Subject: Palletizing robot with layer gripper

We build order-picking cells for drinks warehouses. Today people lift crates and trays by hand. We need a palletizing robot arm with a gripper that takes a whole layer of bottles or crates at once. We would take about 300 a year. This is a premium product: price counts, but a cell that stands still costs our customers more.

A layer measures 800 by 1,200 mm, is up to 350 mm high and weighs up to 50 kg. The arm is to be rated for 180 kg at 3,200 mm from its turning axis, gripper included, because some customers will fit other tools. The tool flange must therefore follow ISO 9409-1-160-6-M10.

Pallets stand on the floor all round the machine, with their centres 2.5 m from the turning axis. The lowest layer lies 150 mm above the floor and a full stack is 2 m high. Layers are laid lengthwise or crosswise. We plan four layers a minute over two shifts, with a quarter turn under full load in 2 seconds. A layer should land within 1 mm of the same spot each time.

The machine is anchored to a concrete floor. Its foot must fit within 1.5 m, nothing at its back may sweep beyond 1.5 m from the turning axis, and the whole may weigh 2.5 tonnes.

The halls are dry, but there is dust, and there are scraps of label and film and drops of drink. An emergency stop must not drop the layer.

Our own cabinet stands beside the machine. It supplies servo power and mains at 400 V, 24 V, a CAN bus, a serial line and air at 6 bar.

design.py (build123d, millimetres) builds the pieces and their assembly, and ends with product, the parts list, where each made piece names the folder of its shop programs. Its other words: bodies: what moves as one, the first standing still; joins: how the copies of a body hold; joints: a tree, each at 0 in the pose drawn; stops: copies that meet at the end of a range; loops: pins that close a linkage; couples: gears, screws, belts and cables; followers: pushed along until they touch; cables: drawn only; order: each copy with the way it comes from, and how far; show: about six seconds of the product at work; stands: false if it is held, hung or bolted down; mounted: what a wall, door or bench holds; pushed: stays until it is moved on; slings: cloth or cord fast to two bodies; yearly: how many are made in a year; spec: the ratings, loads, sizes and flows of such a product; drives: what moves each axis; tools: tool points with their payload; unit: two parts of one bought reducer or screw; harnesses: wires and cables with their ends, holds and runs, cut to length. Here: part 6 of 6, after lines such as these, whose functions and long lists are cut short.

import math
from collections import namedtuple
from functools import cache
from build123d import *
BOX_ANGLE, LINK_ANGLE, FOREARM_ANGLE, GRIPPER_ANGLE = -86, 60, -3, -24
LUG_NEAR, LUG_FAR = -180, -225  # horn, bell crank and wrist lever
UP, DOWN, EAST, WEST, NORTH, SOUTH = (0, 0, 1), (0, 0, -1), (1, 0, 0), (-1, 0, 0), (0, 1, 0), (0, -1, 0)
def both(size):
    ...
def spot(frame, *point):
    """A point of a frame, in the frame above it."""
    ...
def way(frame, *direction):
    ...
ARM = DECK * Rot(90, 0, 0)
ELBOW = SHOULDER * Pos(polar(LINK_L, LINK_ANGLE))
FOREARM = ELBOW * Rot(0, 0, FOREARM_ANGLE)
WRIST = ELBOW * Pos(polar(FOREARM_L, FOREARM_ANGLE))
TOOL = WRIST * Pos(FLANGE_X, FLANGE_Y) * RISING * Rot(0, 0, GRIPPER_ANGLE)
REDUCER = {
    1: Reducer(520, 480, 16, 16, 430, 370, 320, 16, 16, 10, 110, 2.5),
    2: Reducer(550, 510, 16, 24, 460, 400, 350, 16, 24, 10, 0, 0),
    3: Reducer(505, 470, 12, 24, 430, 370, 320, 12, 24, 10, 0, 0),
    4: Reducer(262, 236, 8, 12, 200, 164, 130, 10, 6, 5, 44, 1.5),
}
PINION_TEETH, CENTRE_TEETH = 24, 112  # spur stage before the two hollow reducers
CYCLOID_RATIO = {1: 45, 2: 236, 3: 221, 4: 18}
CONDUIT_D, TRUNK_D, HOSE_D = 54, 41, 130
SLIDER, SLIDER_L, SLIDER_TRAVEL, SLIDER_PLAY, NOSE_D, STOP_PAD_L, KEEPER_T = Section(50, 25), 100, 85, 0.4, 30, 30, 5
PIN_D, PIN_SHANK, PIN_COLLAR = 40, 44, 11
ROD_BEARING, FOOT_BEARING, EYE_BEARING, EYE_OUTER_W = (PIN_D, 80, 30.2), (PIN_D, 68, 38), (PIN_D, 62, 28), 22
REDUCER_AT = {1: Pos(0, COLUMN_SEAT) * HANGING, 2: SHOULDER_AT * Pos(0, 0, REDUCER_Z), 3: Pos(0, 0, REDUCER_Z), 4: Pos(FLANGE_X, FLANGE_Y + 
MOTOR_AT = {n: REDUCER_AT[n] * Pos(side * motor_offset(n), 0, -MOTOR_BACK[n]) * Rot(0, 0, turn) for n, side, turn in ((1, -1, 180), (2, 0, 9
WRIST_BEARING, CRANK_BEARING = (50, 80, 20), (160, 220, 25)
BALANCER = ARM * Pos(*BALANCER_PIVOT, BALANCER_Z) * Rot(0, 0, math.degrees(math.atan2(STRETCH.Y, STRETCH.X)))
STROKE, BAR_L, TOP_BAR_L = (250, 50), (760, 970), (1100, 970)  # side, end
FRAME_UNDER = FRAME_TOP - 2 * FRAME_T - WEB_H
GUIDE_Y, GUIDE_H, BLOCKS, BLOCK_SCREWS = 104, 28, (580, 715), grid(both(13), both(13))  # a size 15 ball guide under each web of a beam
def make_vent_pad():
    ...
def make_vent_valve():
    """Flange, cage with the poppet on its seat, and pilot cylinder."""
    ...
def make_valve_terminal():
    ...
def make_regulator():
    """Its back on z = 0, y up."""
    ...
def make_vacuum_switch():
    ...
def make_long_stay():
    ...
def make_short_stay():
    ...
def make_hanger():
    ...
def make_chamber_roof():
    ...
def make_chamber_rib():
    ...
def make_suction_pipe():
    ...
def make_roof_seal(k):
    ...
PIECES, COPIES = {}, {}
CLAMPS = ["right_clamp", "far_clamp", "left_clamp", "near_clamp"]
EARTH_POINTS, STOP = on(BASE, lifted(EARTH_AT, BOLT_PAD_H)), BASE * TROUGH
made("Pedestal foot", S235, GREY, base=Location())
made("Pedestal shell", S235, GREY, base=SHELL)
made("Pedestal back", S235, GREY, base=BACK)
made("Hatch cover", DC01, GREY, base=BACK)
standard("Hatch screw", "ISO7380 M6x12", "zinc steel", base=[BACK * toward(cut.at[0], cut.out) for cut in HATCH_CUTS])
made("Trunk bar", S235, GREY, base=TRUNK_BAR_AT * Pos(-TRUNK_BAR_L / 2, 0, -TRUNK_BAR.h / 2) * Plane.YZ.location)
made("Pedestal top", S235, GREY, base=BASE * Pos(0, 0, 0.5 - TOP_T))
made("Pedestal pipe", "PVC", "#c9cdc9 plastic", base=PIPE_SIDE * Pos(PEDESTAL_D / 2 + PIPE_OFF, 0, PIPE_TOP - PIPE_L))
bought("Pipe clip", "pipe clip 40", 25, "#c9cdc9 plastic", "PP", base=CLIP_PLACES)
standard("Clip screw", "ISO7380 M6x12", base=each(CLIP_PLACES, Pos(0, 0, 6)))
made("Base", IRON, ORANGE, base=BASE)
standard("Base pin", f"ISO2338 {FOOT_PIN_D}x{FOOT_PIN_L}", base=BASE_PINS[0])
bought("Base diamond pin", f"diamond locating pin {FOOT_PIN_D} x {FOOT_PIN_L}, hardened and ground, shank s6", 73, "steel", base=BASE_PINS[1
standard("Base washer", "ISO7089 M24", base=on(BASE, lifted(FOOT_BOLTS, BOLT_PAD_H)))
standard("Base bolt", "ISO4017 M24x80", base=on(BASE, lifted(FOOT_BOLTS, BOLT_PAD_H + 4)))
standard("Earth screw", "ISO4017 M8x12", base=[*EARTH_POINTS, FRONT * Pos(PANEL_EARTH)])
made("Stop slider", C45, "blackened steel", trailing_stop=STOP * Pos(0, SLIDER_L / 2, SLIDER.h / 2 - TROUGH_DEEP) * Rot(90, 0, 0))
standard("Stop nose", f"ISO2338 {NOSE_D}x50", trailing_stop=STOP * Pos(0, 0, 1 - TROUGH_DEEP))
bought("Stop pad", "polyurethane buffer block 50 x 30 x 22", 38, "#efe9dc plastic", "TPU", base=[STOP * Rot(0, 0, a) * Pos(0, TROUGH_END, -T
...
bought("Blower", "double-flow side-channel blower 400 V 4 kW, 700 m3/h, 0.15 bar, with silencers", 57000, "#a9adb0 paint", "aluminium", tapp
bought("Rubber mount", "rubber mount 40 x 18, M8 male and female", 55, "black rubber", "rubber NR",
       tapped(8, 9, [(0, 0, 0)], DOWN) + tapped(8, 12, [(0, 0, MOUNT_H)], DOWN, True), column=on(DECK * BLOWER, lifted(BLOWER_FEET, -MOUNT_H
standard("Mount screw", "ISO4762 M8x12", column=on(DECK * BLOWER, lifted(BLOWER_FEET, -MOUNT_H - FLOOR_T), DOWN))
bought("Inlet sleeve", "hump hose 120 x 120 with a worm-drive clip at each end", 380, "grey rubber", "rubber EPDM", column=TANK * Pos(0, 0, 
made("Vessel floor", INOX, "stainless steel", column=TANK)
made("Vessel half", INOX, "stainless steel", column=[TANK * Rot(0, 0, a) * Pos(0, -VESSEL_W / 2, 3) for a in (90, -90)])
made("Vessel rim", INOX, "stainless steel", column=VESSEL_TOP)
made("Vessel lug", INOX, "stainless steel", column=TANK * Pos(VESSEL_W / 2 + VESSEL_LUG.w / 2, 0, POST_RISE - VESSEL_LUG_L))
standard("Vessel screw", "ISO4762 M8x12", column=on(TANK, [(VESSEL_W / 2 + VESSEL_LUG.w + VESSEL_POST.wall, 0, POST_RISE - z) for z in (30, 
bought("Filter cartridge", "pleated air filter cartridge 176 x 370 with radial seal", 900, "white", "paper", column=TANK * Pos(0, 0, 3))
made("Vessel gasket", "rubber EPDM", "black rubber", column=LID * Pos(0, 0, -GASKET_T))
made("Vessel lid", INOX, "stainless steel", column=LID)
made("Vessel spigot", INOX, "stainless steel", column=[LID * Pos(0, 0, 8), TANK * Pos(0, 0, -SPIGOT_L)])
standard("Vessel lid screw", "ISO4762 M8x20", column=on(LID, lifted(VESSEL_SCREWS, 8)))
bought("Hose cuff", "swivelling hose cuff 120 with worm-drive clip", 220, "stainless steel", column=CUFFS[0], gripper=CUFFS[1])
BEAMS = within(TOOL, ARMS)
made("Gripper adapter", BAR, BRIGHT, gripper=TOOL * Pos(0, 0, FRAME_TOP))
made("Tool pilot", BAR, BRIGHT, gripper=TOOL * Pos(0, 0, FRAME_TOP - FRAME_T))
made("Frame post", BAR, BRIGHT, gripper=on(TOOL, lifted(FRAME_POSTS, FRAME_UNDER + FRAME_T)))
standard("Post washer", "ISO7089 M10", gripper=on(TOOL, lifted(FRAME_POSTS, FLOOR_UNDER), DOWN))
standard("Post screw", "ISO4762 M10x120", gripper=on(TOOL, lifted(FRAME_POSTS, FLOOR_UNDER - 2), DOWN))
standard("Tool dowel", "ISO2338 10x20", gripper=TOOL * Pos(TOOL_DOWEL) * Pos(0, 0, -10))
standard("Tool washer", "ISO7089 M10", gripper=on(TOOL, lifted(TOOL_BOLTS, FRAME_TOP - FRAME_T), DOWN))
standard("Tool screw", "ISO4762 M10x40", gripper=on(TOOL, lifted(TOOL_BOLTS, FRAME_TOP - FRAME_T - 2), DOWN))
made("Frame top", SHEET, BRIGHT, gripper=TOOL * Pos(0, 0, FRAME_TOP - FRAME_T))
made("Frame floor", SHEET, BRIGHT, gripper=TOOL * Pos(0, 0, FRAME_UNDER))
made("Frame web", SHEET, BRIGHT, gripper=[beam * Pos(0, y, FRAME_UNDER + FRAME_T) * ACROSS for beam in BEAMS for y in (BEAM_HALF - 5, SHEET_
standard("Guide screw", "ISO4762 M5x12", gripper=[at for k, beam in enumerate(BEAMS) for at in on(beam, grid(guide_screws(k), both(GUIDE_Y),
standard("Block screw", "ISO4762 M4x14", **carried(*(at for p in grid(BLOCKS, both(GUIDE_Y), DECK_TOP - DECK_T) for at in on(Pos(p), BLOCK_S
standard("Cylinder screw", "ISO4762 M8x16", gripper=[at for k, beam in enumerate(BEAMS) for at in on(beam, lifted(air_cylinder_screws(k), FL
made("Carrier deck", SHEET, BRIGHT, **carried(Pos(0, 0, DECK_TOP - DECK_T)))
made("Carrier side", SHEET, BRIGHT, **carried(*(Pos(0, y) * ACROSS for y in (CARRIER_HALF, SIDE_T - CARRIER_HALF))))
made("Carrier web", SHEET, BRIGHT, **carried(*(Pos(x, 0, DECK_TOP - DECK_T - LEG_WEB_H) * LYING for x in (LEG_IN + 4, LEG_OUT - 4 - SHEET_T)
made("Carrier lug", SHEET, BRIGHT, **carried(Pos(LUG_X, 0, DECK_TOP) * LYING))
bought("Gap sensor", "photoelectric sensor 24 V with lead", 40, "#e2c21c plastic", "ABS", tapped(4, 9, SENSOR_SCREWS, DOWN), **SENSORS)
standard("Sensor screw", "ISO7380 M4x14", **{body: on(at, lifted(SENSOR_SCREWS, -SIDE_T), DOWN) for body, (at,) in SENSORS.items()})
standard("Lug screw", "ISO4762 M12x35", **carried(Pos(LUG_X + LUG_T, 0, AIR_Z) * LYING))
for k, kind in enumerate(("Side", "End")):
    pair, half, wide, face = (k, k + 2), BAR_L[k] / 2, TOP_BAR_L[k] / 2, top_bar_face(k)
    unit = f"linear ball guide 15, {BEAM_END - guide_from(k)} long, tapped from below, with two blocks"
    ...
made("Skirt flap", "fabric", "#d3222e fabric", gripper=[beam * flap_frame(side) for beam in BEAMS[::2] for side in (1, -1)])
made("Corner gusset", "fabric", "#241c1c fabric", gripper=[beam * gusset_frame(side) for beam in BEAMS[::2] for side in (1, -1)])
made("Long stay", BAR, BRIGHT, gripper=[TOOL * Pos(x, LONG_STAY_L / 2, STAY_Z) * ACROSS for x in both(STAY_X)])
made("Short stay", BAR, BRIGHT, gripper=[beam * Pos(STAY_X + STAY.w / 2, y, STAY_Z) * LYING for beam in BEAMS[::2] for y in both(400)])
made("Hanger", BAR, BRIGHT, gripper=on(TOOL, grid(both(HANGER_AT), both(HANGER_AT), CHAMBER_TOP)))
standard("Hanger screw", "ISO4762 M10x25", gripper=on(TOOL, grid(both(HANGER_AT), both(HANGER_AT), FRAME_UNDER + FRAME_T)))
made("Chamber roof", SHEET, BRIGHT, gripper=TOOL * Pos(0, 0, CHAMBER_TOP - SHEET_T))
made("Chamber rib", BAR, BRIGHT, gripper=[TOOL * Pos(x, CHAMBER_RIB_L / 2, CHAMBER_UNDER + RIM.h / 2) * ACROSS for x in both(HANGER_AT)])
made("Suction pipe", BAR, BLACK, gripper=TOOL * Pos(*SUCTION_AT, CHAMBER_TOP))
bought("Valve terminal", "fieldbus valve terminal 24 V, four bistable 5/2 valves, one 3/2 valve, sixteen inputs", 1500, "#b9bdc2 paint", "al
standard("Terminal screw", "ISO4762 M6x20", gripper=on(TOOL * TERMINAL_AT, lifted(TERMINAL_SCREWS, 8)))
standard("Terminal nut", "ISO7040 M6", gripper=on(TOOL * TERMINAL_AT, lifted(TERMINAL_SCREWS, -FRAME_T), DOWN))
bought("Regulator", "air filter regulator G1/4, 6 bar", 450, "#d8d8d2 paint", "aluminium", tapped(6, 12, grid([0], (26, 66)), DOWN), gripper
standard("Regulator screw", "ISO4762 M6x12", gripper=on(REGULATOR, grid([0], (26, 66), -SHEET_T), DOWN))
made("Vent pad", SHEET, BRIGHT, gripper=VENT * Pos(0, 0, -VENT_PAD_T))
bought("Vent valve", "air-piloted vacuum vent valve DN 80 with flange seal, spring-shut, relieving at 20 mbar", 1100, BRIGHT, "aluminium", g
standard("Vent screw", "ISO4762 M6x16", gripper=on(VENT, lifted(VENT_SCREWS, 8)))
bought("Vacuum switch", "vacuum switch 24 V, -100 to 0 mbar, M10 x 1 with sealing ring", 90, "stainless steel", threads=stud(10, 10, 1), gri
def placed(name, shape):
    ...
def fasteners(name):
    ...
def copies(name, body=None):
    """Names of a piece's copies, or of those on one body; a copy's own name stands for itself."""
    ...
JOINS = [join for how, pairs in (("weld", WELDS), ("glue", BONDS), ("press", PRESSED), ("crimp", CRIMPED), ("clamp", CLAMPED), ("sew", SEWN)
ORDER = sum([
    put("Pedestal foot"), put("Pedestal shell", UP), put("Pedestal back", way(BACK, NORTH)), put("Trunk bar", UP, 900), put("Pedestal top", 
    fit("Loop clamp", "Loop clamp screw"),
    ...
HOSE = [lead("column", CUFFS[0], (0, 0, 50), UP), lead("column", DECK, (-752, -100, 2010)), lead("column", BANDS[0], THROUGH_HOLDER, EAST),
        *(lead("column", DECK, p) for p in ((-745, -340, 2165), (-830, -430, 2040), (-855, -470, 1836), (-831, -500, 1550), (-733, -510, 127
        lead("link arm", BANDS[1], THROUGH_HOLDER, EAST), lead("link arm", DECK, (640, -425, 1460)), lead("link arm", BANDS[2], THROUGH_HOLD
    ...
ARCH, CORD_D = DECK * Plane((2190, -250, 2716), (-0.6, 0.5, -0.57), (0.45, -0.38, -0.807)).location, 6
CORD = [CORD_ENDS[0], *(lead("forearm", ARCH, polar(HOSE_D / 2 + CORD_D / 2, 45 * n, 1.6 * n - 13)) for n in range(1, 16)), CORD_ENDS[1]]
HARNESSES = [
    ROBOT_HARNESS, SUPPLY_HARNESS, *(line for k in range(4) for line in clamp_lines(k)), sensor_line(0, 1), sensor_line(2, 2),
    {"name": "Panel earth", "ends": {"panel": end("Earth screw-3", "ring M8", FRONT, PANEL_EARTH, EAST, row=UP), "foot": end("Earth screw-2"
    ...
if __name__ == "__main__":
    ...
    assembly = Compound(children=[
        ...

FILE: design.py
        *placed("Long stay", make_long_stay()),  # Long stay
        *placed("Short stay", make_short_stay()),  # Short stay
        *placed("Hanger", make_hanger()),  # Hanger
        *fasteners("Hanger screw"),  # Hanger screw
        *placed("Chamber roof", make_chamber_roof()),  # Chamber roof
        *placed("Chamber rib", make_chamber_rib()),  # Chamber rib
        *placed("Suction pipe", make_suction_pipe()),  # Suction pipe
        *placed("Side seal", make_roof_seal(0)),  # Side seal
        *placed("End seal", make_roof_seal(1)),  # End seal
        *placed("Valve terminal", make_valve_terminal()),  # Valve terminal
        *fasteners("Terminal screw"),  # Terminal screw
        *fasteners("Terminal nut"),  # Terminal nut
        *placed("Regulator", make_regulator()),  # Regulator
        *fasteners("Regulator screw"),  # Regulator screw
        *placed("Vent pad", make_vent_pad()),  # Vent pad
        *placed("Vent valve", make_vent_valve()),  # Vent valve
        *fasteners("Vent screw"),  # Vent screw
        *placed("Vacuum switch", make_vacuum_switch()),  # Vacuum switch
    ])

BODIES = list(dict.fromkeys(body for places in COPIES.values() for body, _ in places))


def hinge(name, held, moves, frame, out=DOWN, **more):
    return {"name": name, "type": "hinge", "on": held, "moves": moves, "at": frame.position, "axis": way(frame, out), **more}


def pin(first, second, frame):
    return {"between": [first, second], "at": spot(frame, 0, 0, PIN_COLLAR + ROD_BEARING[2] / 2), "axis": NORTH}


AXES = {1: "axis 1", 2: "shoulder", 3: "elbow", 4: "flange"}
RATINGS = {1: (4800, 12000, 105), 2: (5400, 14000, 95), 3: (5000, 13000, 95), 4: (420, 1200, 300)}  # standstill and peak torque, 27 and 70 Nm (6 and 17), x ratio x 0.85; degrees a second
ELBOW_BEND = LINK_ANGLE - FOREARM_ANGLE
CLAMP_NAMES = [body.replace("_", " ") for body in CLAMPS]
AIR_PAIRS = [[f"{('Side', 'End')[k % 2]} {part}-{k // 2 + 1}" for part in ("cylinder", "piston")] for k in range(4)]

product = {
    "name": "Four-axis palletizing robot with vacuum layer gripper",
    "yearly": 300,
    "pieces": PIECES,
    "bodies": {body: [copy for name in PIECES for copy in copies(name, body)] for body in BODIES},
    "joins": JOINS,

    "joints": [
        hinge("axis 1", "base", "column", ARM * REDUCER_AT[1], range=[BOX_ANGLE + 180 - 185, BOX_ANGLE + 180 + 185]),
        # The ranges are each axis's own. The controller couples shoulder and elbow so that the forearm stays within FOREARM_LIMITS, and the bell
        # crank's buffers stop it there. With the vacuum unit on, the cell's limits stop the link arm at 115 degrees (mast), the forearm at 95 below
        # level (hose rail), and the flange at 90 each way (hose)
        hinge("shoulder", "column", "link arm", ARM * REDUCER_AT[2], range=[LINK_ANGLE - 129, LINK_ANGLE]),
        hinge("elbow", "link arm", "forearm", FOREARM * REDUCER_AT[3], range=[-19 - ELBOW_BEND, 161 - ELBOW_BEND]),
        hinge("wrist pivot", "forearm", "wrist", WRIST),
        hinge("flange", "wrist", "gripper", WRIST * REDUCER_AT[4], range=[-350 - GRIPPER_ANGLE, 350 - GRIPPER_ANGLE]),
        hinge("crank pivot", "forearm", "crank", ELBOW * Pos(0, 0, LUG_FAR + CRANK_BEARING[2] / 2)),
        hinge("rear rod pivot", "column", "rear rod", LUGS[0] * JOURNAL),
        hinge("front rod pivot", "crank", "front rod", LUGS[2] * JOURNAL),
        hinge("balancer pivot", "column", "cylinder", BALANCER),
        {"name": "trailing stop", "type": "slide", "on": "base", "moves": "trailing stop", "at": spot(STOP, 0, 0, -SLIDER.h / 2), "axis": way(STOP, NORTH), "range": list(both(SLIDER_TRAVEL))},
        {"name": "balancer stroke", "type": "slide", "on": "cylinder", "moves": "piston", "at": HEAD.position, "axis": way(HEAD, UP)},
        *(hinge(f"rotor {n}", held, f"rotor {n}", frame * MOTOR_AT[n]) for n, (held, frame, *_) in DRIVES.items()),
        *(hinge(f"centre gear {n}", DRIVES[n][0], f"centre gear {n}", DRIVES[n][1] * REDUCER_AT[n] * Pos(0, 0, -9 * REDUCER[n].unit)) for n in (1, 4)),
        *({"name": name, "type": "slide", "on": "gripper", "moves": name, "at": spot(BEAMS[k], BLOCKS[0], 0, FRAME_UNDER), "axis": way(BEAMS[k], WEST), "range": [0, STROKE[k % 2]]}
          for k, name in enumerate(CLAMP_NAMES)),
    ],
    "loops": [pin("rear rod", "crank", LUGS[1]), pin("front rod", "wrist", LUGS[3]), pin("piston", "link arm", LINK_PIN)],
    "couples": [
        *({"follows": f"{'centre gear' if REDUCER[n].hollow else 'rotor'} {n}", "drive": AXES[n], "ratio": CYCLOID_RATIO[n] * (1 if n % 2 == 0 else -1),
           "between": [f"Reducer {n} input gear-1", f"Reducer {n} carrier-1"], "unit": True} for n in AXES),
        *({"follows": f"rotor {n}", "drive": f"centre gear {n}", "ratio": -CENTRE_TEETH / PINION_TEETH, "between": [f"Pinion {n}-1", f"Reducer {n} input gear-1"]} for n in (1, 4)),
    ],
    "followers": [{"joint": "trailing stop", "between": ["Stop nose-1", "Stop dog-1"], "pushed": True}],
    "stops": [*({"joint": name, "at": end, "between": AIR_PAIRS[k]} for k, name in enumerate(CLAMP_NAMES) for end in (0, STROKE[k % 2])),
              *({"joint": "trailing stop", "at": end, "between": ["Stop slider-1", pad]} for end, pad in zip(both(SLIDER_TRAVEL), copies("Stop pad")))],
    "drives": [
        *({"joint": AXES[n], "by": [f"Motor {n} stator-1", f"Motor {n} rotor-1"], "rated": rated, "peak": peak, "speed": speed, "brake": True} for n, (rated, peak, speed) in RATINGS.items()),
        *({"joint": name, "by": AIR_PAIRS[k], "rated": 990, "peak": 990, "speed": 250} for k, name in enumerate(CLAMP_NAMES)),  # pulling, at 6 bar
    ],
    # The 180 kg include the gripper's 115, which leaves 65 for the layer, and the balancer takes up to 6.3 kNm off the shoulder's drive
    "tools": [{"on": "Tool flange-1", "at": TOOL.position, "payload_kg": 180}],
    "slings": [[f"{('Side', 'End')[k % 2]} skirt-{k // 2 + 1}", "gripper", name] for k, name in enumerate(CLAMP_NAMES)],
    # The cabinet is left out. It feeds, through the sockets of the junction box:
    #   400 V from four servo drivers: motors 1 to 3 at 17 A (44 A peak) on 6 mm2, motor 4 at 4.2 A (12 A peak) on 1 mm2
    #   24 V from four brake outputs, 2 A each, in the motors' cables; the brakes hold without it
    #   24 V 0.3 A and RS-485 to the converter board, which excites each motor's resolver with 7 V 50 mA, and reads it and the thermistor
    #   24 V 0.8 A and CAN through the wrist's slip ring to the valve terminal, which drives five valves and reads the cylinders' switches, the gap sensors and the vacuum switch
    #   400 V 8.2 A from a contactor and motor breaker to the blower; air at 6 bar; earth to the base, on to the socket panel, and in every power cable
    # Each rail has its breaker or fuse in the cabinet. The cell's stop buttons and fence switches cut the drivers and the brake outputs;
    # the blower runs on, the vent stays shut and the clamps' valves stay set, so that a stop drops no layer.
    # The gates' locks are shut by springs; the cabinet opens them with 24 V, only while all four clamps report open.
    # The vacuum hose is a bought length, clipped to both spigots, and follows its holders like a cord
    "cables": [{"d": HOSE_D, "finish": "#e6bba4 plastic", "through": HOSE}, {"d": CORD_D, "finish": "black rubber", "through": CORD}],
    "harnesses": HARNESSES,
    "order": ORDER,
    "show": [
        {"move": {"shoulder": 14, "elbow": 12, "flange": 24}, "seconds": 1.2},
        {"move": {name: 0.8 * STROKE[k % 2] for k, name in enumerate(CLAMP_NAMES)}, "seconds": 0.8},
        {"move": {"shoulder": -20, "elbow": 18}, "seconds": 1.2},
        {"move": {"axis 1": 90, "flange": -30}, "seconds": 1.4},
        {"move": {"shoulder": 6, "elbow": 26}, "seconds": 1},
        {"move": {name: 0 for name in CLAMP_NAMES}, "seconds": 0.8},
        {"move": {"axis 1": 0, "shoulder": 0, "elbow": 0, "flange": 0}, "seconds": 1.4},
    ],
    "stands": False,
    "mounted": ["Pedestal foot-1"],
    "spec": {"grams": 1990000, "volts": 400, "mates": [["Tool flange-1", "PCD 160"]], "loads": [{"in": "Cylinder tube-1", "bar": 165}]},
}
